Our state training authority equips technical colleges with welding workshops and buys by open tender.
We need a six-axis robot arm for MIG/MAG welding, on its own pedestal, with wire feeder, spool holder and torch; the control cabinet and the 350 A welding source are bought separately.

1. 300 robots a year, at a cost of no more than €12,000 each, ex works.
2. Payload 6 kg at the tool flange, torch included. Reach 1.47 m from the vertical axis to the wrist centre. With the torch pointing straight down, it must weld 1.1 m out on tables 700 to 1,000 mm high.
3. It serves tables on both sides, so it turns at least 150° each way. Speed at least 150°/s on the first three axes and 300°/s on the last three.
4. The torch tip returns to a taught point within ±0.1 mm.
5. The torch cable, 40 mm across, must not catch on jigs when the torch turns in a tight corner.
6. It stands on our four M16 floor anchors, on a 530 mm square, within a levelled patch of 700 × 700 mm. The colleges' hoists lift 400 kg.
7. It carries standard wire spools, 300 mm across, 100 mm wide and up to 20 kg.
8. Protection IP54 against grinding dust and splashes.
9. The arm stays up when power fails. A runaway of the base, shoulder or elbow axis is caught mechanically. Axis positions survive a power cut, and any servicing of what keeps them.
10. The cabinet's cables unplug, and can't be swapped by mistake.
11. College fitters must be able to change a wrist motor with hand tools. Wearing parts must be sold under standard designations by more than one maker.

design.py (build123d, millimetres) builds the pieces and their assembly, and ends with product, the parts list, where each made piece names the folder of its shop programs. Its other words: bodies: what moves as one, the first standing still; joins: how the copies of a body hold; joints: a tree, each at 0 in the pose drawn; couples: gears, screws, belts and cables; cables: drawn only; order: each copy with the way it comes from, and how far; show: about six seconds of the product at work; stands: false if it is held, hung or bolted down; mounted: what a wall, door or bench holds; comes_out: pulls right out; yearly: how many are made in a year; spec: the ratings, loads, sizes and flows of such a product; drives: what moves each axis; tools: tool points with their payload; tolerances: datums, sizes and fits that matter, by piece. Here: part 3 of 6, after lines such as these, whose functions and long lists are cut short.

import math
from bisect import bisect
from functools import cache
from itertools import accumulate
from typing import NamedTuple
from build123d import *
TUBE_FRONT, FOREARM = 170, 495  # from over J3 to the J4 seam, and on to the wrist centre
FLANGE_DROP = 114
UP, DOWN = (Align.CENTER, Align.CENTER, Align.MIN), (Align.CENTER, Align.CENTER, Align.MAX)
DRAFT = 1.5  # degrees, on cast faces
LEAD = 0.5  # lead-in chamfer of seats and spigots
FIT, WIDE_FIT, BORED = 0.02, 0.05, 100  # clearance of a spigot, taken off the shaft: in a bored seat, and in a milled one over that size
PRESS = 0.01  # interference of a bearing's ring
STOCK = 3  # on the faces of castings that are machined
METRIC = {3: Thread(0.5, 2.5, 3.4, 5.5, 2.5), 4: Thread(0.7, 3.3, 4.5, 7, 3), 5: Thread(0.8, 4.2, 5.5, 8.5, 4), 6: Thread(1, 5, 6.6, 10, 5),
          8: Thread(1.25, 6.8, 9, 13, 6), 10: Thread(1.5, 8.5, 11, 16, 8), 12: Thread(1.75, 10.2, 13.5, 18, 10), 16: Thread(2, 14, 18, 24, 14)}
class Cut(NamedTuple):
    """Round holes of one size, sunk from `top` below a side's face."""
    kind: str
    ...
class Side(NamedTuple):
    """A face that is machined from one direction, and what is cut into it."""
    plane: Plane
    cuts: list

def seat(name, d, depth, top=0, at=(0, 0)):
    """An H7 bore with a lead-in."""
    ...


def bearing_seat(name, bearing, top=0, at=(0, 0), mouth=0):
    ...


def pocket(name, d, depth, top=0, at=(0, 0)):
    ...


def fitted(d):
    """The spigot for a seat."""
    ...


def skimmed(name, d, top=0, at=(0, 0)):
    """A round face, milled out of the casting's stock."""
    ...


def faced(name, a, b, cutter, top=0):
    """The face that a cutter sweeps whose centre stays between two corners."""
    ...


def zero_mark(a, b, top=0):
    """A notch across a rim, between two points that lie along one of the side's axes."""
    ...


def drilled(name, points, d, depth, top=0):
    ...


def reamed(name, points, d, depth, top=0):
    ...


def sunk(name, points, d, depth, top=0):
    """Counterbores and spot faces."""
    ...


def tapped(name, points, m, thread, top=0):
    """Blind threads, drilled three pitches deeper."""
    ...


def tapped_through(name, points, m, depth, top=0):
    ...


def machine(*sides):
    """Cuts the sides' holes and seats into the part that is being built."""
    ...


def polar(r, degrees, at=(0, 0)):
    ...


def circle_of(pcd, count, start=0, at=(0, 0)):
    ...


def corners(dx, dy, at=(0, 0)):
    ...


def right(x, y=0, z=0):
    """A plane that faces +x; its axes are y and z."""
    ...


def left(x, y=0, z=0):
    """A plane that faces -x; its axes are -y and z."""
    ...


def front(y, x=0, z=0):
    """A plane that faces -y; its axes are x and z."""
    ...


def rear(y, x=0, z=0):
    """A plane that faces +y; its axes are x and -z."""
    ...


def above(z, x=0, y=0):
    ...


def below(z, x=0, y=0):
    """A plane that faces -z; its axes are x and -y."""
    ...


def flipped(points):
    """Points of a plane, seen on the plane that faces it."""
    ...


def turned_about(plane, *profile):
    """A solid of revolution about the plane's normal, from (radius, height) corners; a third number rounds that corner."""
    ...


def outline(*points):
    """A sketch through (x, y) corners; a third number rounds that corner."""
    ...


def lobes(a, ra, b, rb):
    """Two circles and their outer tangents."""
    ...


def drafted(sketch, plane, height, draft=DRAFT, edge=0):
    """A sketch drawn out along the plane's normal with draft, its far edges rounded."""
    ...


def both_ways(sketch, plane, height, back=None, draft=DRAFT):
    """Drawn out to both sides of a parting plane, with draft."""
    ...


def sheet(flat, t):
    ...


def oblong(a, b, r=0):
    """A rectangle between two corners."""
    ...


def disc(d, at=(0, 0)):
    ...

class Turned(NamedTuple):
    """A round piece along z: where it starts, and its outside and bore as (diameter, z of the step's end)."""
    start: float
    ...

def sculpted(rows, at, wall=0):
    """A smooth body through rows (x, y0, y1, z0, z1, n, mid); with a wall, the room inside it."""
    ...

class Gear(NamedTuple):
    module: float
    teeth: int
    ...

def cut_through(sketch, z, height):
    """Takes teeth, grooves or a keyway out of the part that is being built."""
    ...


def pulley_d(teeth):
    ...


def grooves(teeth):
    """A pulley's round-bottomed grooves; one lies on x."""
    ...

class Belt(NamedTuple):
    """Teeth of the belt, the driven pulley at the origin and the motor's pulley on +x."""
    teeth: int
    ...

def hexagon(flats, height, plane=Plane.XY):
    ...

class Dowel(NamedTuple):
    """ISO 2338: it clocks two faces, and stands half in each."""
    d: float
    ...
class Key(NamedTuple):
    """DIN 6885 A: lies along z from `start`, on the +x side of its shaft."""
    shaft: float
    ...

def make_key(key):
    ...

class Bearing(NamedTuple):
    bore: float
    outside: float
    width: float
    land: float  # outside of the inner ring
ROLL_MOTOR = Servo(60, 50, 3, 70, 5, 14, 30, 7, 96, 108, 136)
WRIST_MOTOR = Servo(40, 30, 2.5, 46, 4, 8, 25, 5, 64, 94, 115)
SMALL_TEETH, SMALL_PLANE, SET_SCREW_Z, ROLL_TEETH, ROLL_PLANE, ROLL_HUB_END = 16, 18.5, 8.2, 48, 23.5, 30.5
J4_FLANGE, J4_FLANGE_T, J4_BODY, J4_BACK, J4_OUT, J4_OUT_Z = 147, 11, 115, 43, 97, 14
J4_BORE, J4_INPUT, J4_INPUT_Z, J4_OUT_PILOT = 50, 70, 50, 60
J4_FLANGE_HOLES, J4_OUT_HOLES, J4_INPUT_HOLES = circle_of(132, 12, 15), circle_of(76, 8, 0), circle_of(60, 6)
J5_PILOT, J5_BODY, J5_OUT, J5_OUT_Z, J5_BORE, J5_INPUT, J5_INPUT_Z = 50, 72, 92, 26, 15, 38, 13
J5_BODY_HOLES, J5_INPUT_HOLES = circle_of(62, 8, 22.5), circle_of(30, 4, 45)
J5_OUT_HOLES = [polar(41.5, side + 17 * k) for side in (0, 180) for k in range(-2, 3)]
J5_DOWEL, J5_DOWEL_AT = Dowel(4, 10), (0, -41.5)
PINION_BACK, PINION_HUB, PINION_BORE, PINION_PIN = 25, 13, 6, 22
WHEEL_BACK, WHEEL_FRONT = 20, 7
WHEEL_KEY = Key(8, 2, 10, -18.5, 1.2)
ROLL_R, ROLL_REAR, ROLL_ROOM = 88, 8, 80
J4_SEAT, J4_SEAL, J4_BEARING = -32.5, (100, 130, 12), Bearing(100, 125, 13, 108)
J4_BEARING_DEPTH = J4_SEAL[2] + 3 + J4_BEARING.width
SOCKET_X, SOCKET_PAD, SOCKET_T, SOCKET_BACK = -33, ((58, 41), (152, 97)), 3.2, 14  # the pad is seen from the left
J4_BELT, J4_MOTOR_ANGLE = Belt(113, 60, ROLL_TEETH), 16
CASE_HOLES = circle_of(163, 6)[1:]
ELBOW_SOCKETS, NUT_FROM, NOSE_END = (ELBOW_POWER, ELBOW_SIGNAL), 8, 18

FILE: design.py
def make_elbow_socket(c):
    with BuildPart() as part:
        with BuildSketch():
            RectangleRounded(c.flange, c.flange, 3)
            with Locations(*c.holes):
                Circle(c.hole / 2, mode=Mode.SUBTRACT)
        extrude(amount=SOCKET_T)
        add(Turned(-SOCKET_BACK, [(c.cutout - 1.2, 1), (c.thread, NOSE_END)]).solid())
    return part.part


def make_harness_plug(c):
    """Its ring screws onto the socket, and its back shell clamps the cable's jacket."""
    with BuildPart() as part:
        add(Turned(NUT_FROM, [(c.nut, 28), (0.82 * c.nut, c.length - 14), (0.7 * c.nut, c.length)], edge=0.8).solid())
        Cylinder(c.thread / 2, NOSE_END, align=UP, mode=Mode.SUBTRACT)
    return part.part


# ---------------------------------------------------------------- J4 shaft: z points forward from the reducer's output
J4_OUTPUT_Y = J4_SEAT - J4_OUT_Z
ROOT_PILOT, ROOT_FLANGE, ROOT_SEAT = 128, 14, 16
SHAFT_END, SHAFT_FOOT = J4_OUTPUT_Y + TUBE_FRONT + ROOT_SEAT, 8
JOURNAL_FROM = J4_OUTPUT_Y + TUBE_FRONT - J4_BEARING_DEPTH - 2
ROOT_HOLES = [p for p in circle_of(112, 8, 22.5) if p[1] < 30]
DRIVER_HOLE, LEAD_HOLE, LEAD_AT, LEAD_D, LEAD_APART = 15, 18, J4_OUT_HOLES[2], 4.5, 2.8
ROOT_DOWEL, ROOT_DOWEL_AT = Dowel(6, 16), (0, -56)
J4_SHAFT = Turned(-2.5, [(J4_OUT_PILOT - FIT, 0), (94, SHAFT_FOOT), (58, JOURNAL_FROM), (J4_BEARING.bore + PRESS, SHAFT_END - ROOT_FLANGE),
                         (fitted(ROOT_PILOT), SHAFT_END)],
                  [(J4_BORE, SHAFT_END)], 0.8)
J4_SHAFT_FRONT = Side(above(SHAFT_END), [drilled("driver", [p for p in J4_OUT_HOLES if p != LEAD_AT], DRIVER_HOLE, SHAFT_END - JOURNAL_FROM),
                                         drilled("leads", [LEAD_AT], LEAD_HOLE, SHAFT_END - JOURNAL_FROM),
                                         tapped_through("forearm", ROOT_HOLES, 8, ROOT_FLANGE), ROOT_DOWEL.hole([ROOT_DOWEL_AT])])
J4_SHAFT_REAR = Side(below(0), [drilled("reducer screws", J4_OUT_HOLES, METRIC[5].clear, SHAFT_FOOT)])


def make_j4_shaft():
    with BuildPart() as part:
        add(J4_SHAFT.solid())
        machine(J4_SHAFT_FRONT, J4_SHAFT_REAR)
    return part.part


def make_lead_clamp():
    """A split rubber plug that grips the four wrist leads in the J4 shaft."""
    with BuildPart() as part:
        add(Turned(0, [(LEAD_HOLE + 0.6, 12)], edge=1).solid())
        with Locations(*corners(2 * LEAD_APART, 2 * LEAD_APART)):
            Hole(LEAD_D / 2)
    return part.part


# ---------------------------------------------------------------- J4 belt case: the origin is on J4 at the tube's rear face, x points to the motor
CASE_STEP, CASE_DEPTH, CASE_FRONT_WALL, CASE_WALL, LID_T = 18, 55, 8, 5, 4
CASE_R, CASE_MOTOR_R, CASE_RIM = 96, 80, 4.5
MOTOR_PLATE_R, MOTOR_PLATE_T, MOTOR_PLATE_SLOTS, MOTOR_PLATE_GAP = 56, 6, circle_of(90, 4), 4  # the plate runs up to the tube, and slides 2 each way
J4_MOTOR = (J4_BELT.span, 0)
LID_HOLES = [polar(CASE_R - 6, a) for a in (83, 145, 215, 277)] + [polar(CASE_MOTOR_R - 6, a, J4_MOTOR) for a in (-83, 0, 83)]
PIPE_HOLES = circle_of(62, 4, 45)
CASE_FRONT = Side(below(0), [faced("front face", (-ROLL_R, -62), (J4_BELT.span + 66, 62), 63), pocket("reducer", J4_BODY + 1, CASE_FRONT_WALL + 1),
                             pocket("pulley hub", 44, CASE_FRONT_WALL + 1, at=J4_MOTOR),
                             drilled("housing screws", CASE_HOLES, METRIC[5].clear, CASE_STEP + CASE_WALL),
                             tapped_through("motor plate", circle_of(90, 4, 0, J4_MOTOR), 5, CASE_FRONT_WALL)])
CASE_REAR = Side(above(CASE_DEPTH), [faced("rim", (-CASE_R, -70), (J4_BELT.span + CASE_MOTOR_R, 70), 63),
                                     sunk("screw seats", CASE_HOLES, 10, 2, CASE_DEPTH - CASE_STEP - CASE_WALL - 1), tapped("lid", LID_HOLES, 4, 9)])
CASE_PLUG = Side(Plane((*polar(CASE_MOTOR_R - 0.3, -10, J4_MOTOR), 28), x_dir=(0, 0, 1), z_dir=(*polar(1, -10), 0)),
                 [tapped_through("belt gauge", [(0, 0)], 5, 7)])  # a screw shuts the hole through which the belt is looked at


def case_outline(inset=0):
    return lobes((0, 0), CASE_R - inset, J4_MOTOR, CASE_MOTOR_R - inset)


@cache
def belt_case_casting():
    top = CASE_DEPTH + STOCK
    with BuildPart() as part:
        add(drafted(case_outline(), above(top), CASE_STEP - top, edge=5))
        add(drafted(lobes((0, 0), ROLL_R + 0.5, J4_MOTOR, 66), above(CASE_STEP), -CASE_STEP - STOCK))
        add(drafted(case_outline(CASE_RIM), above(top), CASE_STEP + CASE_WALL - top, 2, 3), mode=Mode.SUBTRACT)
        add(drafted(lobes((0, 0), 69, J4_MOTOR, 52), above(CASE_STEP + CASE_WALL), CASE_FRONT_WALL - CASE_STEP - CASE_WALL, 3, 3), mode=Mode.SUBTRACT)
        with Locations(*[(x, y, CASE_STEP + 2) for x, y in LID_HOLES]):
            Cone(5.4, 4.5, top - CASE_STEP - 2, align=UP)
        with Locations((0, 0, -STOCK)):
            Cone(52, 53, 12, align=UP, mode=Mode.SUBTRACT)
    return part.part


def make_belt_case():
    with BuildPart() as part:
        add(belt_case_casting())
        machine(CASE_FRONT, CASE_REAR, CASE_PLUG)
    return part.part


LID_TAPS = Side(above(LID_T), [tapped_through("guide pipe", PIPE_HOLES, 4, LID_T)])
MOTOR_PLATE_TAPS = Side(above(MOTOR_PLATE_T), [tapped_through("motor", ROLL_MOTOR.holes, 5, MOTOR_PLATE_T)])
GUIDE_D, GUIDE_BORE, GUIDE_LENGTH, GUIDE_FLANGE = 48, 44, 130, 6
GUIDE_PIPE = Turned(-GUIDE_LENGTH, [(GUIDE_D, 0), (74, GUIDE_FLANGE)], [(GUIDE_BORE, GUIDE_FLANGE)], 0.6)
GUIDE_TOP = Side(above(GUIDE_FLANGE), [drilled("screws", PIPE_HOLES, METRIC[4].clear, GUIDE_FLANGE)])


def belt_lid_flat():
    with BuildSketch() as sketch:
        add(case_outline())
        Circle(GUIDE_D / 2 + 0.2, mode=Mode.SUBTRACT)
        with Locations(*LID_HOLES):
            Circle(METRIC[4].clear / 2, mode=Mode.SUBTRACT)
    return sketch.sketch


def make_belt_lid():
    with BuildPart() as part:
        add(sheet(belt_lid_flat(), LID_T))
        machine(LID_TAPS)
    return part.part


def motor_plate_flat():
    with BuildSketch() as sketch:
        add(lobes((0, 0), MOTOR_PLATE_R, (-J4_BELT.span, 0), MOTOR_PLATE_R))
        with Locations((-J4_BELT.span, 0)):
            Circle(ROLL_R + MOTOR_PLATE_GAP, mode=Mode.SUBTRACT)
        fillet(sketch.vertices().group_by(Axis.X)[0], 3)
        Circle(ROLL_MOTOR.spigot / 2 + 0.15, mode=Mode.SUBTRACT)
        with Locations(*MOTOR_PLATE_SLOTS):
            SlotOverall(METRIC[5].clear + 4, METRIC[5].clear, mode=Mode.SUBTRACT)
    return sketch.sketch


def make_motor_plate():
    with BuildPart() as part:
        add(sheet(motor_plate_flat(), MOTOR_PLATE_T))
        machine(MOTOR_PLATE_TAPS)
    return part.part


def make_guide_pipe():
    with BuildPart() as part:
        add(GUIDE_PIPE.solid())
        machine(GUIDE_TOP)
    return part.part


# ---------------------------------------------------------------- Driven pulleys, HTD 5M
class Pulley(NamedTuple):
    teeth: int
    blank: Turned
    low: float  # the grooves run from here to `high`
    high: float
    holes: list


def pulley(p):
    with BuildPart() as part:
        add(p.blank.solid())
        cut_through(grooves(p.teeth), p.low, p.high - p.low)
        machine(Side(above(p.blank.outside[-1][1]), p.holes))
    return part.part


J4_PULLEY_T = 13.5
J4_PULLEY = Pulley(J4_BELT.driven, Turned(-2, [(100, 2), (pulley_d(J4_BELT.driven), J4_PULLEY_T)], [(J4_INPUT, 0), (J4_BORE, J4_PULLEY_T)], 0.3), 2,
                   J4_PULLEY_T, [drilled("screws", J4_INPUT_HOLES, METRIC[4].clear, J4_PULLEY_T)])


def make_j4_pulley():
    return pulley(J4_PULLEY)


# ---------------------------------------------------------------- Forearm: the origin is on J4 at the seam, the wrist lies toward -y
BEAM_RIM, BEAM_INNER, BEAM_TOP, BEAM_REAR, BEAM_WALL, HUB_R = -140, -107, 111, -38, 5, 52
BLOCK_END, BLOCK_FRONT, BLOCK_LOW, BLOCK_WALL, BLOCK_BLEND, BEAM_EDGE = 72, -238, 45, 4.5, 60, 14
ROOM_CORNER, ROOM_BROW, ROOM_EDGE = 12, 30, 8  # the motor room's radii: its corners, under the falling roof, and round its far end
ROOT_GAP, ROOT_LENGTH, ROOT_RECESS, ROOT_FLOOR, ROOT_BORE = 1, 46, 76, 31, 56
EAR_AT, EAR_FROM, EAR_T = 116, 22, 14
FOREARM_DRAFT = 1.1
WRIST_CENTRE = (-FOREARM, 0)
J5_SEAT, J5_WEB = -114, 8
J5_BELT, J6_BELT, MOTOR_Z = Belt(153, 30, SMALL_TEETH), Belt(196, 48, SMALL_TEETH), 78
J5_MOTOR_X, J6_MOTOR_X = -115, -129
J5_MOTOR_Y, J6_MOTOR_Y = (math.sqrt(b.span ** 2 - MOTOR_Z ** 2) - FOREARM for b in (J5_BELT, J6_BELT))
TENSION_PLATE, TENSION_T, TENSION_SLOTS, MOTOR_WINDOW = (82, 42), 4, corners(62, 24), (52, 45)
TAKE_UP = 3.5  # each wrist motor slides so far each way
TENSION_SEAT = (TENSION_PLATE[0] / 2 + TAKE_UP + 0.5, TENSION_PLATE[1] / 2 + 0.5)
HATCH_AT, HATCH_Z, HATCH, HATCH_T, HATCH_WAY, HATCH_HOLES = (10, -146), 45.5, (92, 84), 2, (70, 62), corners(81, 73)
ROOT_WASHER_SEAT = ROOT_FLOOR - 1
COVER_DEPTH, COVER_WALL, COVER_SUNK = 24, 4, 6
COVER_RELIEF = [(176, -BEAM_REAR), (194, 100)]  # radius about J4 and distance ahead: its rear corner rolls past the folded lower arm
COVER_HOLES = [polar(HUB_R - 1, 150, WRIST_CENTRE), polar(HUB_R - 1, 240, WRIST_CENTRE), (-400, 67.5), (-262, 96.5), (-134, 105.5), (BEAM_REAR - 5.5, 38),
               (-200, -2.5), (-350, -25.5)]
# Cover and beam are one closed section: four dowels carry its shear, and bring the wrist back to its place when the cover has been off
COVER_DOWEL, COVER_DOWELS = Dowel(5, 16), [(-440, 58), (-300, 88), (-425, -35.5), (-275, -13)]
# With the cover screwed to the empty beam, their holes are drilled and reamed through both from spot faces in the cover; the two stay a pair
COVER_SPOT, COVER_SPOT_DEPTH = 7, 3
BRACES, BRACE_T, BRACE_TOP = [(-445, -42), (-385, 73), (-335, -26), (-285, 94)], 6, -126  # a zigzag of ribs under the belts stiffens the open beam
GUSSET_ROWS = [(30, -85, 85, -85, 85, 2, 0), (65, -103, -6, -78, 80, 2.2, 0), (125, -122, -74, -46, 76, 3, 18), (200, -132, -109, -4, 76, 3, 35)]
LEAD_WAY, LEAD_WAY_D = (0, 62), 22  # the leads' way through the root
FOREARM_EARTH, EARTH_BOSS_D, EARTH_WAY = (-115, -262, 74), 16, (229, 78)  # on a boss in the belt room, and its wire's hole to the motor room

FOREARM_LEFT = Side(left(BEAM_RIM), [faced("rim", (-BEAM_REAR, -34), (FOREARM + HUB_R, 94), 50),
                                     skimmed("reducer screw seats", 80, J5_SEAT - J5_WEB - BEAM_RIM, (FOREARM, 0)),
                                     *[faced("tension plate", (5 - y - TENSION_SEAT[0], MOTOR_Z + 5 - TENSION_SEAT[1]),
                                             (TENSION_SEAT[0] - y - 5, MOTOR_Z + TENSION_SEAT[1] - 5), 10, x - BEAM_RIM)
                                       for x, y in ((J6_MOTOR_X, J6_MOTOR_Y), (J5_MOTOR_X, J5_MOTOR_Y))],
                                     drilled("reducer screws", circle_of(62, 8, 22.5, (FOREARM, 0)), METRIC[4].clear, J5_WEB + STOCK,
                                             J5_SEAT - J5_WEB - BEAM_RIM),
                                     skimmed("earth pad", EARTH_BOSS_D + 4, FOREARM_EARTH[0] - BEAM_RIM, (-FOREARM_EARTH[1], FOREARM_EARTH[2])),
                                     tapped("earth", [(-FOREARM_EARTH[1], FOREARM_EARTH[2])], 5, 10, FOREARM_EARTH[0] - BEAM_RIM),
                                     drilled("earth wire", [EARTH_WAY], 6, 12, BEAM_INNER - BEAM_WALL - BEAM_RIM - 1),
                                     tapped("cover", [(-y, z) for y, z in COVER_HOLES], 4, 10),
                                     *[tapped("tension plate", corners(62, 24, (-y, MOTOR_Z)), 4, 8, x - BEAM_RIM)
                                       for x, y in ((J6_MOTOR_X, J6_MOTOR_Y), (J5_MOTOR_X, J5_MOTOR_Y))]])
FOREARM_PINS = Side(left(BEAM_RIM), [COVER_DOWEL.hole([(-y, z) for y, z in COVER_DOWELS])])
FOREARM_RIGHT = Side(right(BEAM_INNER, *WRIST_CENTRE), [skimmed("hub face", 2 * HUB_R + 8), pocket("output ring", J5_OUT + 2, 1),
                                                        pocket("J5 reducer", J5_BODY + 2, BEAM_INNER - J5_SEAT),
                                                        seat("J5 reducer", J5_PILOT, J5_WEB + STOCK, BEAM_INNER - J5_SEAT),
                                                        zero_mark((0, -HUB_R), (0, 1 - HUB_R))])
FOREARM_ROOT = Side(rear(-ROOT_GAP), [skimmed("root face", 2 * ROLL_R + 4), seat("J4 shaft", ROOT_PILOT, ROOT_SEAT - ROOT_GAP),
                                      pocket("lead", 32, 12, ROOT_SEAT - ROOT_GAP, (0, -47)),
                                      drilled("root screws", flipped(ROOT_HOLES), METRIC[8].clear, ROOT_FLOOR - ROOT_SEAT + 1, ROOT_SEAT - ROOT_GAP),
                                      ROOT_DOWEL.hole(flipped([ROOT_DOWEL_AT]), ROOT_SEAT - ROOT_GAP), zero_mark((0, -ROLL_R), (0, 5 - ROLL_R)),
                                      tapped_through("ear", [(EAR_AT, 0)], 8, EAR_T + 1, EAR_FROM - ROOT_GAP - 0.5)])
FOREARM_FRONT = Side(front(-ROOT_WASHER_SEAT), [sunk("washer seats", ROOT_HOLES, 18, 2, -2)])
FOREARM_UNDERSIDE = Side(below(HATCH_Z, *HATCH_AT), [faced("hatch", (5 - HATCH[0] / 2, 5 - HATCH[1] / 2), (HATCH[0] / 2 - 5, HATCH[1] / 2 - 5), 20),
                                                     tapped_through("hatch", HATCH_HOLES, 4, 10)])


def beam_outline(inset=0):
    """Seen from the side: y and z."""
    r, rise, fall = HUB_R - inset, 12, 8.5
    top, low = polar(r, 90 + rise, WRIST_CENTRE), polar(r, fall - 90, WRIST_CENTRE)
    crest = (top[0] + (BEAM_TOP - inset - top[1]) / math.tan(math.radians(rise)), BEAM_TOP - inset)
    keel = (-170, low[1] + (-170 - low[0]) * math.tan(math.radians(fall)))
    with BuildSketch() as sketch:
        with BuildLine():
            ThreePointArc(top, (-FOREARM - r, 0), low)
            FilletPolyline(low, keel, (BEAM_REAR - inset, 12 + inset), (BEAM_REAR - inset, BEAM_TOP - inset), crest, top,
                           radius=[400, 24 - inset, 20 - inset, 300 - inset])
        make_face()
    return sketch.sketch


def block_section(x):
    """The motor room's outline at x."""
    inset = BLOCK_WALL + (x - BEAM_RIM + STOCK) * math.tan(math.radians(FOREARM_DRAFT))
    y0, y1, z0, z1 = BLOCK_FRONT + inset, BEAM_REAR - inset, BLOCK_LOW + inset, BEAM_TOP - inset
    return right(x).location * outline((y0, z0, ROOM_CORNER), (y1, z0, ROOM_CORNER), (y1, z1, ROOM_CORNER), (y0, z1, ROOM_BROW)).wire()


def forearm_plan(grow=0, corner=0):
    """Seen from above: the beam's inner face sweeps into the block's front."""
    slope, rim = math.tan(math.radians(FOREARM_DRAFT)), BEAM_RIM - STOCK
    ahead, behind = (BLOCK_FRONT + slope * (x - rim) - grow for x in (BEAM_INNER, BLOCK_END))
    back = [(BLOCK_END + grow, BEAM_REAR - slope * (BLOCK_END - rim) + grow, corner), (rim - 5, BEAM_REAR + grow)] if corner else [(BLOCK_END, 0), (rim - 5, 0)]
    return outline((rim - 5, -600), (BEAM_INNER + grow, -600), (BEAM_INNER + grow, ahead, BLOCK_BLEND), (BLOCK_END + grow, behind, 26), *back)


@cache
def forearm_skin():
    rim, forward = right(BEAM_RIM - STOCK), Plane((0, 0, 0), x_dir=(0, -1, 0), z_dir=(0, 0, 1))
    with BuildPart(mode=Mode.PRIVATE) as block:
        add(drafted(forearm_plan(0.2, BEAM_EDGE), above(0), BEAM_TOP + 10, 0))
        split(bisect_by=above(BLOCK_LOW, rim.origin.X).rotated((0, -FOREARM_DRAFT, 0)))
        fillet([e for e in block.faces().sort_by(Axis.Z)[0].edges() if e.center().X > BEAM_RIM and e.center().Y > -599], BEAM_EDGE - 1)
    with BuildPart(mode=Mode.PRIVATE) as beam:
        add(drafted(beam_outline(), rim, BLOCK_END - BEAM_RIM + 10, FOREARM_DRAFT))
        add(drafted(forearm_plan(), above(-100), 300, 0), mode=Mode.INTERSECT)
        fillet([e for e in beam.edges() if e.bounding_box().min.X > BEAM_RIM and (e.bounding_box().size.Y > 0.01 or e.center().Y > BEAM_REAR - 10)], BEAM_EDGE)
        add(drafted(oblong((BEAM_INNER, -400), (BLOCK_END + 10, 0)), above(-100), 100 + BLOCK_LOW + 22, 0) - block.part, mode=Mode.SUBTRACT)
    with BuildPart() as part:
        add(turned_about(front(0), (0, ROOT_GAP - STOCK), (ROLL_R, ROOT_GAP - STOCK), (ROLL_R, ROOT_LENGTH, 4), (0, ROOT_LENGTH)))
        add(sculpted(GUSSET_ROWS, forward))
        add(turned_about(front(0), (0, ROOT_FLOOR), (ROOT_RECESS - 1, ROOT_FLOOR, 4), (ROOT_RECESS + 2, 220), (0, 220)), mode=Mode.SUBTRACT)
        add(drafted(oblong((-60, BLOCK_LOW + 2), (60, 84), 10), front(ROOT_GAP - 20), 34, 0) & drafted(disc(2 * ROLL_R - 4), front(0), 60, 0))
        add(drafted(lobes((60, 0), 34, (EAR_AT, 0), 13), front(-EAR_FROM), EAR_T, 0) - drafted(disc(2 * ROLL_R - 6), front(0), 50, 0))
        add(beam.part)
        with BuildSketch(above(HATCH_Z - 2, *HATCH_AT)):
            RectangleRounded(HATCH[0] + 2, HATCH[1] + 2, 8)
        extrude(amount=6)
        add(drafted(disc(2 * HUB_R + 0.4, WRIST_CENTRE), rim, BEAM_INNER - BEAM_RIM + 2 * STOCK, FOREARM_DRAFT))
        with Locations(*[rim.location * Pos(y, z) for y, z in COVER_HOLES[:2]]):
            Cone(5.5, 4.8, 16, align=UP)
    return part.part


@cache
def forearm_room():
    """The belt room, and through two windows the motor room."""
    rim, depth = right(BEAM_RIM - STOCK), BEAM_INNER - BEAM_WALL - BEAM_RIM + STOCK
    with BuildPart(mode=Mode.PRIVATE) as motor_room:
        add(Solid.make_loft([block_section(x) for x in (BEAM_INNER + 4, BLOCK_END - 16)]))
        fillet(motor_room.faces().sort_by(Axis.X)[-1].edges(), ROOM_EDGE)
    with BuildPart() as part:
        add(drafted(beam_outline(BEAM_WALL), rim, depth, DRAFT, 8))
        add(drafted(disc(2 * HUB_R - 2, WRIST_CENTRE), right(J5_SEAT + 3), -J5_WEB - 5, 3), mode=Mode.SUBTRACT)
        add(drafted(oblong((J5_MOTOR_Y - 44, MOTOR_Z - 27), (0, 120), 6), right(BEAM_INNER), J5_MOTOR_X - 2 - BEAM_INNER, 3), mode=Mode.SUBTRACT)
        add(drafted(oblong((J6_MOTOR_Y - 40, MOTOR_Z - 27), (0, 120), 6), right(BEAM_INNER), J6_MOTOR_X - 2 - BEAM_INNER, 2), mode=Mode.SUBTRACT)
        with Locations(*[rim.location * Pos(y, z) for y, z in COVER_HOLES]):
            Cone(4.6, 5.4, depth, align=UP, mode=Mode.SUBTRACT)
        with Locations(*[rim.location * Pos(y, z) for y, z in COVER_DOWELS]):
            Cone(5.6, 6.4, depth, align=UP, mode=Mode.SUBTRACT)
        for a, b in zip(BRACES, BRACES[1:]):
            add(drafted(lobes(a, BRACE_T / 2, b, BRACE_T / 2), right(BEAM_INNER - BEAM_WALL + 1), BRACE_TOP - BEAM_INNER + BEAM_WALL - 1, 2), mode=Mode.SUBTRACT)
        add(drafted(disc(EARTH_BOSS_D, FOREARM_EARTH[1:]), right(BEAM_INNER), FOREARM_EARTH[0] - STOCK - BEAM_INNER, 3), mode=Mode.SUBTRACT)
        add(motor_room.part)
        add(drafted(disc(LEAD_WAY_D, LEAD_WAY), front(-20), 34, 0))
        with BuildSketch(above(HATCH_Z - STOCK, *HATCH_AT)):
            RectangleRounded(*HATCH_WAY, 10)
        extrude(amount=12)
        for y in (J5_MOTOR_Y, J6_MOTOR_Y):
            add(drafted(oblong((y - MOTOR_WINDOW[0] / 2, MOTOR_Z - MOTOR_WINDOW[1] / 2), (y + MOTOR_WINDOW[0] / 2, MOTOR_Z + MOTOR_WINDOW[1] / 2), 4),
                        right(BEAM_INNER + 6), -34, 0))
    return part.part


@cache
def forearm_casting():
    with BuildPart() as part:
        add(forearm_skin())
        add(forearm_room(), mode=Mode.SUBTRACT)
        add(turned_about(front(0), (0, ROOT_GAP - STOCK), (61, ROOT_GAP - STOCK), (60, ROOT_SEAT - STOCK, 3), (ROOT_BORE / 2, ROOT_SEAT - STOCK),
                         (ROOT_BORE / 2, ROOT_FLOOR, 4), (34, ROOT_FLOOR), (34, 33), (0, 33)),
            mode=Mode.SUBTRACT)
    return part.part


def make_forearm():
    with BuildPart() as part:
        add(forearm_casting())
        machine(FOREARM_LEFT, FOREARM_RIGHT, FOREARM_ROOT, FOREARM_FRONT, FOREARM_UNDERSIDE, FOREARM_PINS)
    return part.part


def hatch_flat():
    with BuildSketch() as sketch:
        RectangleRounded(*HATCH, 6)
        with Locations(*HATCH_HOLES):
            Circle(METRIC[4].clear / 2, mode=Mode.SUBTRACT)
    return sketch.sketch


def make_motor_hatch():
    return sheet(hatch_flat(), HATCH_T)


# The flying leads of the wrist motors are plugged into a plate on the hatch, which comes down 70 on the slack of the leads
PLUG_PLATE, PLUG_PLATE_T, PLUG_PLATE_X, PLUG_PITCH = (42, 50), 2, 21, 20
INLINE_W, INLINE_BACK, INLINE_MOUTH, INLINE_PLUG, INLINE_EAR, INLINE_BARB = 14, 12, 12, 9, 2, 0.5  # contacts 4.14 apart, three in a row
WRIST_SOCKETS = {"power": (10, 16), "encoder": (14, 37)}  # height of the housing, and of its middle over the hatch


def wrist_socket_places(use):
    """Of J5 and J6."""
    return [(way * PLUG_PITCH / 2, WRIST_SOCKETS[use][1]) for way in (-1, 1)]


def plug_plate_flat():
    w, h = PLUG_PLATE[0] / 2, PLUG_PLATE[1]
    with BuildSketch() as sketch:
        add(outline((-w, 0), (w, 0), (w, h, 3), (-w, h, 3)))
        for use, (high, _) in WRIST_SOCKETS.items():
            with Locations(*wrist_socket_places(use)):
                Rectangle(INLINE_W + 0.3, high + 2 * INLINE_EAR + 0.3, mode=Mode.SUBTRACT)
    return sketch.sketch


def make_plug_plate():
    return sheet(plug_plate_flat(), PLUG_PLATE_T)


@cache
def make_wrist_socket(use):
    """Its mouth looks to -z; two sprung ears snap it into the plate, which lies on z = 0."""
    high = WRIST_SOCKETS[use][0]
    y, t = high / 2 + INLINE_EAR, PLUG_PLATE_T
    with BuildPart() as part:
        with Locations((0, 0, -INLINE_MOUTH)):
            Box(INLINE_W, high, INLINE_MOUTH + INLINE_BACK, align=UP)
            Box(INLINE_W - 2, high - 2, INLINE_MOUTH - 2, align=UP, mode=Mode.SUBTRACT)
        Box(INLINE_W + 3, high, 1.5, align=DOWN)
        with BuildSketch(right(0)):
            add(outline((high / 2, INLINE_BACK), (y - 0.5, INLINE_BACK), (y + INLINE_BARB, t + 1), (y + INLINE_BARB, t), (y, t), (y, -1.5), (y - 0.8, -1.5),
                        (y - 0.8, t + 3), (y - 1.2, INLINE_BACK - 1.5), (high / 2, INLINE_BACK - 1.5)))
            mirror(about=Plane.YZ)
        extrude(amount=INLINE_W / 4, both=True)
    return part.part


@cache
def make_wrist_plug(use):
    """Keyed and latched in its socket."""
    high = WRIST_SOCKETS[use][0]
    with BuildPart() as part:
        with Locations((0, 0, -INLINE_MOUTH)):
            Box(INLINE_W - 2.2, high - 2.2, INLINE_MOUTH - 2.2, align=UP)
            Box(INLINE_W, high, INLINE_PLUG, align=DOWN)
        with Locations((0, high / 2 + 1, -INLINE_MOUTH - 2)):
            Box(4, 2, 10)
    return part.part


# Side cover, in the forearm's frame
COVER_INSIDE = Side(right(BEAM_RIM), [faced("rim", (-FOREARM - HUB_R, -34), (BEAM_REAR, 90), 50), drilled("screws", COVER_HOLES, METRIC[4].clear, COVER_DEPTH)])
COVER_OUTSIDE = Side(left(BEAM_RIM - COVER_DEPTH), [sunk("screw heads", [(-y, z) for y, z in COVER_HOLES], 8, COVER_SUNK),
                                                    sunk("dowel spot faces", [(-y, z) for y, z in COVER_DOWELS], COVER_SPOT, COVER_SPOT_DEPTH)])
COVER_PINS = Side(COVER_OUTSIDE.plane, [reamed("dowels", [(-y, z) for y, z in COVER_DOWELS], COVER_DOWEL.d, COVER_DEPTH - COVER_SPOT_DEPTH, COVER_SPOT_DEPTH)])


def cover_envelope(inset=0):
    """The cone about J4 that the cover stays within."""
    (r0, y0), (r1, y1), far = *COVER_RELIEF, FOREARM + 2 * HUB_R
    return turned_about(front(0), (0, 0), (r0 - inset, 0), (r0 - inset, y0), (r1 - inset + (r1 - r0) * (far - y1) / (y1 - y0), far), (0, far))


@cache
def side_cover_casting():
    rim, depth = right(BEAM_RIM + STOCK), COVER_DEPTH + STOCK
    with BuildPart() as part:
        add(drafted(beam_outline(), rim, -depth, 2, 10) & cover_envelope())
        add(drafted(beam_outline(COVER_WALL), rim, COVER_WALL - depth, 2, 6) & cover_envelope(COVER_WALL), mode=Mode.SUBTRACT)
        for y, z in COVER_HOLES:
            add(drafted(disc(10.4, (y, z)), rim, COVER_SUNK - depth - 1, 2))
            add(drafted(disc(13, (y, z)), right(BEAM_RIM - COVER_DEPTH + 1), COVER_SUNK + 2, 2) & drafted(beam_outline(2), rim, 2 - depth, 2, 8))
        for y, z in COVER_DOWELS:
            add(drafted(disc(12, (y, z)), rim, 2.5 - depth, 2) & drafted(beam_outline(2), rim, 2 - depth, 2, 8))
    return part.part


def make_side_cover():
    with BuildPart() as part:
        add(side_cover_casting())
        machine(COVER_INSIDE, COVER_OUTSIDE, COVER_PINS)
    return part.part


TENSION_TAPS = Side(above(TENSION_T), [tapped_through("motor", WRIST_MOTOR.holes, 4, TENSION_T)])


def tension_flat():
    with BuildSketch() as sketch:
        RectangleRounded(*TENSION_PLATE, 6)
        Circle(WRIST_MOTOR.spigot / 2 + 0.15, mode=Mode.SUBTRACT)
        with Locations(*TENSION_SLOTS):
            SlotOverall(METRIC[4].clear + 2 * TAKE_UP, METRIC[4].clear, mode=Mode.SUBTRACT)
    return sketch.sketch


def make_tension_plate():
    with BuildPart() as part:
        add(sheet(tension_flat(), TENSION_T))
        machine(TENSION_TAPS)
    return part.part


# ---------------------------------------------------------------- J6 drive: z points outward along J5 from the bevel apex
OUTER_BEARING, INNER_BEARING, OFFSET_BEARING = Bearing(10, 19, 5, 12.9), Bearing(10, 22, 6, 13.8), Bearing(8, 19, 6, 11.5)
FLANGE_BEARING, TOP_SEAL, FLANGE_SEAL = Bearing(70, 86, 8, 75), (50, 62, 7), (75, 90, 8)  # preloaded crossed rollers; both rings are clamped by their faces
BEARING_FLOAT = 0.4  # behind the outer bearing
# The gear is finish-hobbed in tempered steel and never quenched, so it stays round. The pinion's teeth are induction hardened, and its journal is ground
# true to them afterwards. Pinions are then sorted into three grades, 0.015 apart in tooth thickness, and one is picked for 0.03 of play, 2 arcmin at the flange
J6_PINION, J6_GEAR = Gear(1, 14, 0.35, 0.015), Gear(1, 100, -0.35, 0.015)
OFFSET_X = -J6_GEAR.module * (J6_PINION.teeth + J6_GEAR.teeth) / 2
J5_PULLEY_X, J5_PULLEY_T, J5_SUNK, J6_PULLEY_T, J6_HUB = J5_SEAT - J5_INPUT_Z, 13.5, 3.5, 14, 10
J6_PULLEY_Z = OFFSET_X - J5_PULLEY_X + J5_PULLEY_T
J6_KEY = Key(10, 3, 8, J6_PULLEY_Z + 1, 1.8)
J5_PULLEY = Pulley(J5_BELT.driven,
                   Turned(-1, [(52, 1), (pulley_d(J5_BELT.driven), J5_PULLEY_T)],
                          [(J5_INPUT, 0), (J5_BORE + 1, J5_PULLEY_T - OUTER_BEARING.width - BEARING_FLOAT), (OUTER_BEARING.outside - PRESS, J5_PULLEY_T)], 0.3),
                   1, J5_PULLEY_T, [drilled("screws", J5_INPUT_HOLES, METRIC[3].clear, J5_PULLEY_T), sunk("screw heads", J5_INPUT_HOLES, 6.5, J5_SUNK)])
J6_PULLEY = Pulley(J6_BELT.driven,  # flanged on the inner side only, so that the belt slides on
                   Turned(0, [(12.6, 0.6), (81, 2.2), (pulley_d(J6_BELT.driven), J6_PULLEY_T)], [(10, J6_HUB), (20, J6_PULLEY_T)], 0.3), 2.2, J6_PULLEY_T, [])
J6_SHAFT = Turned(12, [(PINION_BORE - FIT, PINION_BACK), (10, PINION_BACK + INNER_BEARING.width), (12.6, J6_PULLEY_Z - OUTER_BEARING.width),
                       (10, J6_PULLEY_Z + J6_HUB - 0.3)],
                  edge=0.3)
J6_SHAFT_END = Side(above(J6_SHAFT.outside[-1][1]), [tapped("end screw", [(0, 0)], 4, 10)])
J6_SHAFT_SIDE = Side(right(3, z=PINION_PIN), [reamed("cross pin", [(0, 0)], 2, 6)])


def make_j5_pulley():
    return pulley(J5_PULLEY)


def make_j6_pulley():
    with BuildPart() as part:
        add(pulley(J6_PULLEY))
        cut_through(J6_KEY.keyway(), 0, J6_PULLEY_T)
    return part.part


def make_j6_shaft():
    with BuildPart() as part:
        add(J6_SHAFT.solid())
        add(make_key(J6_KEY), mode=Mode.SUBTRACT)
        machine(J6_SHAFT_END, J6_SHAFT_SIDE)
    return part.part


# ---------------------------------------------------------------- Wrist: the origin is its centre, J5 runs along x, the flange looks down
DISC_LEFT, DISC_RIGHT, NECK_LEFT, NECK_RIGHT, NECK_R, NECK_TOP, NECK_HALF = BEAM_INNER + 1, -80, -82, -33, 33, 44, 27
HOUSING_R, HOUSING_TOP, HOUSING_LOW, HOUSING_CORNER, GEAR_COVER_T = 70, -50, -100, 50, 12
J5_OUTPUT_X, DISC_WEB = J5_SEAT + J5_OUT_Z, 5
TOP_SEAL_Z, GEAR_ROOM_Z, GEAR_TOP, SPIGOT_TOP = -53, -70, -72, -91  # upper faces
J6_FACE, GEAR_ROOM, GEAR_HUB, GEAR_GAP = 12, 106, 74, 0.2  # the gear's hub bears on the inner ring, clear of the flange's step
GEAR_HOLES, GEAR_SCREW_SUNK = circle_of(60, 3, 90), 6
RETAINER, RETAINER_T, RETAINER_HOLES = (82, 105), 3, circle_of(96, 8, 22.5)  # it clamps the outer ring in a seat cut to the ring's least width
GEAR_COVER_DOWEL, GEAR_COVER_DOWEL_ANGLE = Dowel(4, 12), 120  # one round, and opposite it a diamond pin with its lands across the line between them
GEAR_COVER_DOWELS = circle_of(124, 2, GEAR_COVER_DOWEL_ANGLE)  # reamed in the set-ups that bore the seats of pinion and flange
CAP, CAP_T, CAP_AT, CAP_PITCH = (46, 2 * NECK_HALF + 2), 3, (NECK_RIGHT - 23, 0), (36, 43)
GEAR_COVER_HOLES = [polar(61.5, a) for a in (-90, -30, 30, 90)] + [(-72, 40), (-72, -40)]
WRIST_PLUGS = [(38, -64, -76), (-60, -58, -75)]  # grease inlet and vent
SCREW_BOSS = (62, -41, -84)  # the corner of the boss over one of the cover's screws; it runs on over the cover
ARCH_R, ARCH_TOP = 37, -28  # the neck is hollowed for the torch cable
TOOL_D, TOOL_BORE, TOOL_HOLES, TOOL_PIN = FLANGE_SEAL[0], 44, circle_of(57, 6), polar(28.5, 30)

WRIST_LEFT = Side(left(DISC_LEFT), [skimmed("disc face", 2 * HUB_R + 4), seat("J5 output", J5_OUT, J5_OUTPUT_X - DISC_LEFT),
                                    bearing_seat("shaft bearing", INNER_BEARING, J5_OUTPUT_X - DISC_LEFT),
                                    pocket("bevel pinion", 19, 10, J5_OUTPUT_X - DISC_LEFT + INNER_BEARING.width),
                                    drilled("J5 screws", J5_OUT_HOLES, METRIC[4].clear, 10, J5_OUTPUT_X - DISC_LEFT),
                                    J5_DOWEL.hole([J5_DOWEL_AT], J5_OUTPUT_X - DISC_LEFT), zero_mark((-HUB_R, 0), (1 - HUB_R, 0))])
WRIST_RIGHT = Side(right(J5_OUTPUT_X + DISC_WEB), [sunk("screw heads", J5_OUT_HOLES, 8, 6, -6)])
WRIST_TOP = Side(above(NECK_TOP), [faced("cap face", (DISC_RIGHT + 10, -NECK_HALF), (NECK_RIGHT - 4, NECK_HALF), 20),
                                   pocket("bevel room", 38, NECK_TOP + WHEEL_BACK, at=(OFFSET_X, 0)),
                                   bearing_seat("upper bearing", OFFSET_BEARING, NECK_TOP + WHEEL_BACK, (OFFSET_X, 0)),
                                   tapped("cap", corners(*CAP_PITCH, CAP_AT), 3, 7)])
WRIST_UNDERSIDE = Side(below(HOUSING_LOW), [faced("cover face", (NECK_LEFT, -50), (HOUSING_R, 50), 63), seat("gear room", GEAR_ROOM, GEAR_ROOM_Z - HOUSING_LOW),
                                            pocket("pinion room", 22, GEAR_ROOM_Z - HOUSING_LOW, at=(OFFSET_X, 0)),
                                            seat("shaft seal", TOP_SEAL[1], TOP_SEAL_Z - GEAR_ROOM_Z, GEAR_ROOM_Z - HOUSING_LOW),
                                            pocket("lip", TOP_SEAL[0] + 3, 4, TOP_SEAL_Z - HOUSING_LOW),
                                            bearing_seat("lower bearing", OFFSET_BEARING, GEAR_ROOM_Z - HOUSING_LOW, (OFFSET_X, 0)),
                                            drilled("offset shaft", [(OFFSET_X, 0)], 16, -WHEEL_BACK - GEAR_ROOM_Z - 2 * OFFSET_BEARING.width,
                                                    GEAR_ROOM_Z - HOUSING_LOW + OFFSET_BEARING.width),
                                            tapped("gear cover", GEAR_COVER_HOLES, 4, 10), GEAR_COVER_DOWEL.hole(flipped(GEAR_COVER_DOWELS))])
WRIST_FRONT = Side(front(0), [cut for (x, y, z), reach in zip(WRIST_PLUGS, (32, 50)) for cut in (
    sunk("plug seat", [(x, z)], 12, 3, y - 3), Cut("tap", "grease plug", ((x, z),), 5, reach, y, 9))])


def housing_outline():
    """Round about J6, and squared off under the neck."""
    corner = Vector(NECK_LEFT, HOUSING_CORNER)
    touch = polar(HOUSING_R, math.degrees(math.atan2(corner.Y, corner.X) - math.acos(HOUSING_R / corner.length)))
    with BuildSketch() as sketch:
        with BuildLine():
            FilletPolyline(touch, corner, (corner.X, -corner.Y), (touch[0], -touch[1]), radius=6)
            ThreePointArc((touch[0], -touch[1]), (HOUSING_R, 0), touch)
        make_face()
    return sketch.sketch


@cache
def wrist_casting():
    with BuildSketch() as neck:
        Circle(NECK_R)
        add(oblong((-24, HOUSING_TOP - 5), (24, NECK_TOP + 6)))
        fillet(neck.vertices().filter_by(lambda v: abs(v.Y) < NECK_R), 10)
        add(outline((-24, NECK_TOP - 14), (24, NECK_TOP - 14), (NECK_HALF + 1, NECK_TOP - 5), (NECK_HALF + 1, NECK_TOP + 6), (-NECK_HALF - 1, NECK_TOP + 6),
                    (-NECK_HALF - 1, NECK_TOP - 5)))
        add(outline((-24, -30), (24, -30), (31, -43, 12), (46, -47), (46, HOUSING_TOP - 5), (-46, HOUSING_TOP - 5), (-46, -47), (-31, -43, 12)))
    side = outline((NECK_LEFT, NECK_TOP + STOCK), (NECK_RIGHT, NECK_TOP + STOCK), (NECK_RIGHT, HOUSING_TOP + 0.8, 4), (HOUSING_R + 6, HOUSING_TOP + 0.8),
                   (HOUSING_R + 6, HOUSING_LOW - STOCK - 1), (NECK_LEFT, HOUSING_LOW - STOCK - 1))
    with BuildPart() as part:
        add(drafted(housing_outline(), above(HOUSING_LOW - 6), HOUSING_TOP - HOUSING_LOW + 7, 0))
        add(both_ways(oblong((NECK_LEFT - 6, HOUSING_LOW - 9), (HOUSING_R + 9, HOUSING_TOP + 0.8)), front(0), HOUSING_R + 2, draft=1.1), mode=Mode.INTERSECT)
        add(drafted(neck.sketch, right(NECK_LEFT - 2), 56, 0))
        add(both_ways(side, front(0), HOUSING_R + 2, draft=1.1), mode=Mode.INTERSECT)
        add(drafted(disc(2 * HUB_R), right(DISC_LEFT - 6), 40, 0) & both_ways(oblong((DISC_LEFT - STOCK - 0.5, -60), (DISC_RIGHT, 60)), front(0), 60,
                                                                              draft=1.1))
        x, y, z = SCREW_BOSS
        add(drafted(oblong((x - 12, HOUSING_LOW - STOCK), (x, z), 1), front(y + 20), 20, 1.1))
        for x, y, z in WRIST_PLUGS:
            add(drafted(disc(18, (x, z)), front(y + 18), 19, 3, 1.5))
        add(turned_about(above(0), (0, HOUSING_LOW - 6), (49, HOUSING_LOW - 6), (48, GEAR_ROOM_Z - STOCK, 4), (23, GEAR_ROOM_Z - STOCK), (23, HOUSING_TOP + 2),
                         (0, HOUSING_TOP + 2)),
            mode=Mode.SUBTRACT)
        add(turned_about(above(0), (0, HOUSING_TOP + 1), (ARCH_R, HOUSING_TOP + 1, 3), (ARCH_R, ARCH_TOP - 8, 8), (ARCH_R - 6, ARCH_TOP), (0, ARCH_TOP)),
            mode=Mode.SUBTRACT)
        add(turned_about(above(0, OFFSET_X), (0, STOCK - WHEEL_BACK), (15, STOCK - WHEEL_BACK, 4), (16, NECK_TOP + 6), (0, NECK_TOP + 6)), mode=Mode.SUBTRACT)
        add(turned_about(right(0), (0, DISC_LEFT - 6), (J5_OUT / 2 - STOCK, DISC_LEFT - 6), (J5_OUT / 2 - STOCK - 1, J5_OUTPUT_X - STOCK, 3),
                         (7, J5_OUTPUT_X - STOCK), (7, OFFSET_X), (0, OFFSET_X)),
            mode=Mode.SUBTRACT)
    return part.part


def make_wrist_body():
    with BuildPart() as part:
        add(wrist_casting())
        machine(WRIST_LEFT, WRIST_RIGHT, WRIST_TOP, WRIST_UNDERSIDE, WRIST_FRONT)
    return part.part


def cap_flat():
    with BuildSketch() as sketch:
        RectangleRounded(*CAP, 2)
        with Locations(*corners(*CAP_PITCH)):
            Circle(METRIC[3].clear / 2, mode=Mode.SUBTRACT)
    return sketch.sketch


def make_wrist_cap():
    return sheet(cap_flat(), CAP_T)


GEAR_COVER_LOW = HOUSING_LOW - GEAR_COVER_T
COVER_SPIGOT = GEAR_ROOM - 2 * WIDE_FIT  # it is milled, like its seat
GEAR_COVER_TOP = Side(above(SPIGOT_TOP), [bearing_seat("flange bearing", FLANGE_BEARING),
                                          pocket("shoulder", RETAINER[0], SPIGOT_TOP - GEAR_COVER_LOW - FLANGE_BEARING.width, FLANGE_BEARING.width),
                                          drilled("screws", GEAR_COVER_HOLES, METRIC[4].clear, GEAR_COVER_T, SPIGOT_TOP - HOUSING_LOW),
                                          tapped("retainer", RETAINER_HOLES, 3, 8), GEAR_COVER_DOWEL.hole(GEAR_COVER_DOWELS, SPIGOT_TOP - HOUSING_LOW)])
GEAR_COVER_UNDERSIDE = Side(below(GEAR_COVER_LOW), [seat("shaft seal", FLANGE_SEAL[1], FLANGE_SEAL[2] + 1), sunk("screw heads", GEAR_COVER_HOLES, 8, 4.5),
                                                    zero_mark((FLANGE_SEAL[1] / 2 + 6, 0), (HOUSING_R, 0))])


def gear_cover_outline():
    x, y, _ = SCREW_BOSS
    with BuildSketch() as sketch:
        add(housing_outline())
        add(oblong((x - 12, y), (x, y + 20)))
        fillet([v for v in sketch.vertices() if v.X > x - 12 and y <= round(v.Y) < y + 20 and round(v.X - v.Y) != x - y], 8.5)
    return sketch.sketch


def make_gear_cover():
    with BuildPart() as part:
        add(drafted(gear_cover_outline(), above(GEAR_COVER_LOW), GEAR_COVER_T, 0))
        add(drafted(disc(COVER_SPIGOT), above(HOUSING_LOW), SPIGOT_TOP - HOUSING_LOW, 0))
        chamfer(part.faces().sort_by(Axis.Z)[-1].edges(), LEAD)
        machine(GEAR_COVER_TOP, GEAR_COVER_UNDERSIDE)
    return part.part


def retainer_flat():
    with BuildSketch() as sketch:
        Circle(RETAINER[1] / 2)
        Circle(RETAINER[0] / 2, mode=Mode.SUBTRACT)
        with Locations(*RETAINER_HOLES):
            Circle(METRIC[3].clear / 2, mode=Mode.SUBTRACT)
    return sketch.sketch


def make_bearing_retainer():
    return sheet(retainer_flat(), RETAINER_T)


OFFSET_SHAFT = Turned(GEAR_TOP - J6_FACE - 0.2, [(J6_PINION.tip, GEAR_TOP + 1), (11, GEAR_ROOM_Z), (OFFSET_BEARING.bore, -WHEEL_FRONT - 0.3)], edge=0.3)
OFFSET_END = Side(above(-WHEEL_FRONT - 0.3), [tapped("end screw", [(0, 0)], 3, 8)])
# Between the inner rings, faced to suit the seats, so that the end screw doesn't load the balls
OFFSET_SPACER = Turned(GEAR_ROOM_Z + OFFSET_BEARING.width, [(11, -WHEEL_BACK - OFFSET_BEARING.width)],
                       [(OFFSET_BEARING.bore + 0.1, -WHEEL_BACK - OFFSET_BEARING.width)], 0.2)
TOOL_FLANGE = Turned(-FLANGE_DROP, [(TOOL_D, SPIGOT_TOP - FLANGE_BEARING.width), (FLANGE_BEARING.bore + PRESS, SPIGOT_TOP - GEAR_GAP),
                                    (fitted(TOP_SEAL[0]), HOUSING_TOP - 1)],
                     [(TOOL_BORE, HOUSING_TOP - 1)])
TOOL_FACE = Side(below(-FLANGE_DROP), [tapped("tool", TOOL_HOLES, 4, 10), reamed("dowel", flipped([TOOL_PIN]), 4, 7),
                                      drilled("gear screws", flipped(GEAR_HOLES), METRIC[5].clear, FLANGE_DROP + SPIGOT_TOP),
                                      sunk("screw heads", flipped(GEAR_HOLES), 9.5, GEAR_SCREW_SUNK), zero_mark((TOOL_D / 2 - 1, 0), (TOOL_D / 2, 0))])
FLANGE_GEAR = Turned(SPIGOT_TOP, [(GEAR_HUB, GEAR_TOP - J6_FACE), (J6_GEAR.tip, GEAR_TOP)], [(TOP_SEAL[0], GEAR_TOP)], 0.3)
FLANGE_GEAR_HUB = Side(below(SPIGOT_TOP), [tapped("flange", flipped(GEAR_HOLES), 5, 10)])

def make_offset_shaft():
    with BuildPart() as part:
        add(OFFSET_SHAFT.solid())
        cut_through(J6_PINION.gaps(), OFFSET_SHAFT.start, GEAR_TOP + 1 - OFFSET_SHAFT.start)
        add(make_key(WHEEL_KEY), mode=Mode.SUBTRACT)
        machine(OFFSET_END)
    return part.part


def make_offset_spacer():
    return OFFSET_SPACER.solid()


def make_tool_flange():
    with BuildPart() as part:
        add(TOOL_FLANGE.solid())
        machine(TOOL_FACE)
    return part.part


def make_flange_gear():
    with BuildPart() as part:
        add(FLANGE_GEAR.solid())
        cut_through(J6_GEAR.gaps(), GEAR_TOP, -J6_FACE)
        machine(FLANGE_GEAR_HUB)
    return part.part


# ---------------------------------------------------------------- Torch, in the wrist's frame
# Wire liner, gas way and the swivel that lets J6 turn lie inside the bought torch and aren't drawn
INSULATOR_D, INSULATOR_T, INSULATOR_SUNK, INSULATOR_WELL = 92, 22, 11, 10  # the flange's screws lie 6 deep, under caps
CAP_LENGTH, INSERT_THREAD, INSERT_LENGTH, MOUNT_WEB = 4, 6, 8, 8
MOUNT_TOP, MOUNT_FLANGE, MOUNT_LOW, BOOT_LOW, COLLAR_LOW, NUT_LOW = -118, -134, -195, -262, -272, -300
MOUNT_HOLES, BOOT_SEAT, BODY_THREAD = circle_of(76, 4, 15), MOUNT_LOW - 8, 36
NECK_D, NECK_BEND_Z, NECK_BEND_R, NECK_ANGLE = 22, -415, 60, 22
INSULATOR_LOW = -FLANGE_DROP - INSULATOR_T
MOUNT_SEAT = INSULATOR_LOW - MOUNT_WEB
INSULATOR = Turned(INSULATOR_LOW, [(INSULATOR_D - 0.1, 1.2 - FLANGE_DROP)], [(TOOL_BORE, -FLANGE_DROP), (TOOL_D + 0.1, 1.2 - FLANGE_DROP)], 0.3)
INSULATOR_UNDERSIDE = Side(below(INSULATOR_LOW), [drilled("flange screws", TOOL_HOLES, METRIC[4].clear, INSULATOR_T),
                                                  sunk("screw heads", TOOL_HOLES, INSULATOR_WELL, INSULATOR_SUNK),
                                                  drilled("dowel", flipped([TOOL_PIN]), 4.1, INSULATOR_T),
                                                  tapped("inserts", flipped(MOUNT_HOLES), INSERT_THREAD, INSERT_LENGTH + 2)])
INSULATOR_RIM = Side(above(INSULATOR.outside[-1][1]), [zero_mark((INSULATOR_D / 2 - 2, 0), (INSULATOR_D / 2, 0))])  # it repeats the flange's, which it hides
NECK_END = Pos(0, NECK_BEND_R, NECK_BEND_Z) * Rot(NECK_ANGLE, 0, 0) * Pos(0, -NECK_BEND_R, 0) * Rot(180, 0, 0)
TIP_REACH, TIP_THREAD, TIP_FROM, TIP_SEAT = 78, 14, 24, 34
NUT_COLLAR, NOZZLE_D, NOZZLE_MOUTH, NOZZLE_END, NOZZLE_FROM = 8, 25, 21, 80, 36
NOZZLE_BORE, NOZZLE_GAS, NOZZLE_THREAD, NOZZLE_GRIP, DIFFUSER_D, GAS_HOLES_AT = 20, 16, 16, 46, 12, 54
WELDING_D, WELDING_LOOP = 22, [(-301, -242, 320), (-303, -250, 372), (-294, -228, 410), (-280, -198, 436)]  # the current cable, round the shoulder


def make_torch_insulator():
    with BuildPart() as part:
        add(INSULATOR.solid())
        machine(INSULATOR_UNDERSIDE, INSULATOR_RIM)
    return part.part


def make_collision_mount():
    with BuildPart() as part:
        add(Turned(BOOT_LOW,
                   [(62, BOOT_SEAT), (92, MOUNT_LOW), (100, MOUNT_LOW + 5), (96, MOUNT_FLANGE - 6), (102, MOUNT_FLANGE), (99, MOUNT_TOP - 4), (102, MOUNT_TOP)],
                   [(16, MOUNT_LOW + 15), (TOOL_BORE, INSULATOR_LOW), (INSULATOR_D, MOUNT_TOP)], 0.8).solid())
        machine(Side(below(BOOT_SEAT), [sunk("driver", flipped(MOUNT_HOLES), 7.5, MOUNT_SEAT - BOOT_SEAT),
                                        drilled("screws", flipped(MOUNT_HOLES), METRIC[4].clear, INSULATOR_LOW - BOOT_SEAT)]))
        with Locations((0, 0, MOUNT_FLANGE)), PolarLocations(48, 8, 15):
            Box(12, 5, 28, align=DOWN, mode=Mode.SUBTRACT)
        with Locations(Rot(0, 0, 5) * front(-48, z=MOUNT_LOW + 16).location):  # the set screw of its switch
            Cylinder(3, 1, align=DOWN, mode=Mode.SUBTRACT)
            Cylinder(1.5, 3, align=DOWN, mode=Mode.SUBTRACT)
    return part.part


def make_torch_body():
    return Turned(NUT_LOW + 8, [(BODY_THREAD, COLLAR_LOW), (46, BOOT_LOW)], [(16, BOOT_LOW)]).solid()


def make_torch_boot():
    """Its two beads are 5% under the size of their seats."""
    return turned_about(Plane.XY, (29.4, BOOT_LOW), (38, BOOT_LOW, 5), (42, -222, 8), (49, -212, 3), (49, MOUNT_LOW), (43.7, MOUNT_LOW), (43.7, -210),
                        (38.5, -220), (35, BOOT_LOW + 8), (29.4, BOOT_LOW + 8))


def make_neck_nut():
    with BuildPart() as part:
        add(hexagon(48, COLLAR_LOW - NUT_LOW - 2, above(NUT_LOW)))
        add(Turned(NUT_LOW - NUT_COLLAR, [(NECK_D + 10, NUT_LOW + 2)], edge=1).solid())
        add(Turned(NUT_LOW - NUT_COLLAR - 1, [(NECK_D, NUT_LOW + 4), (BODY_THREAD, COLLAR_LOW)], edge=0.1).solid(), mode=Mode.SUBTRACT)
    return part.part


def make_torch_neck():
    with BuildPart() as part:
        add(Turned(NECK_BEND_Z, [(NECK_D - 0.1, NUT_LOW + 4), (30, NUT_LOW + 8)], edge=0.01).solid())
        with BuildSketch(above(NECK_BEND_Z)):
            Circle(NECK_D / 2 - 0.05)
        revolve(axis=Axis((0, NECK_BEND_R, NECK_BEND_Z), (1, 0, 0)), revolution_arc=NECK_ANGLE)
        add(NECK_END * Turned(0, [(NECK_D - 0.1, 6), (27, 13), (24, 17), (28, 24), (25, TIP_SEAT)]).solid())
        with Locations(NECK_END * Pos(0, 0, TIP_FROM - 2)):
            Cylinder(TIP_THREAD / 2, TIP_SEAT, align=UP, mode=Mode.SUBTRACT)
    return part.part


def make_contact_tip():
    """With its holder, whose six holes let the gas into the nozzle."""
    with BuildPart() as part:
        add(Turned(TIP_FROM, [(TIP_THREAD, TIP_SEAT), (NOZZLE_THREAD, NOZZLE_GRIP), (DIFFUSER_D, 57), (10, TIP_REACH - 3), (6, TIP_REACH)]).solid())
        with Locations((0, 0, GAS_HOLES_AT)), PolarLocations(DIFFUSER_D / 2, 6), Locations(Rot(0, 90, 0)):
            Cylinder(1.25, 6, mode=Mode.SUBTRACT)
    return part.part


def make_nozzle_insulator():
    """It screws onto the tip's holder, and keeps the nozzle dead."""
    return Turned(TIP_SEAT, [(NOZZLE_D - 1, NOZZLE_FROM), (NOZZLE_BORE, NOZZLE_GRIP + 2)], [(NOZZLE_THREAD, NOZZLE_GRIP + 2)], 0.3).solid()
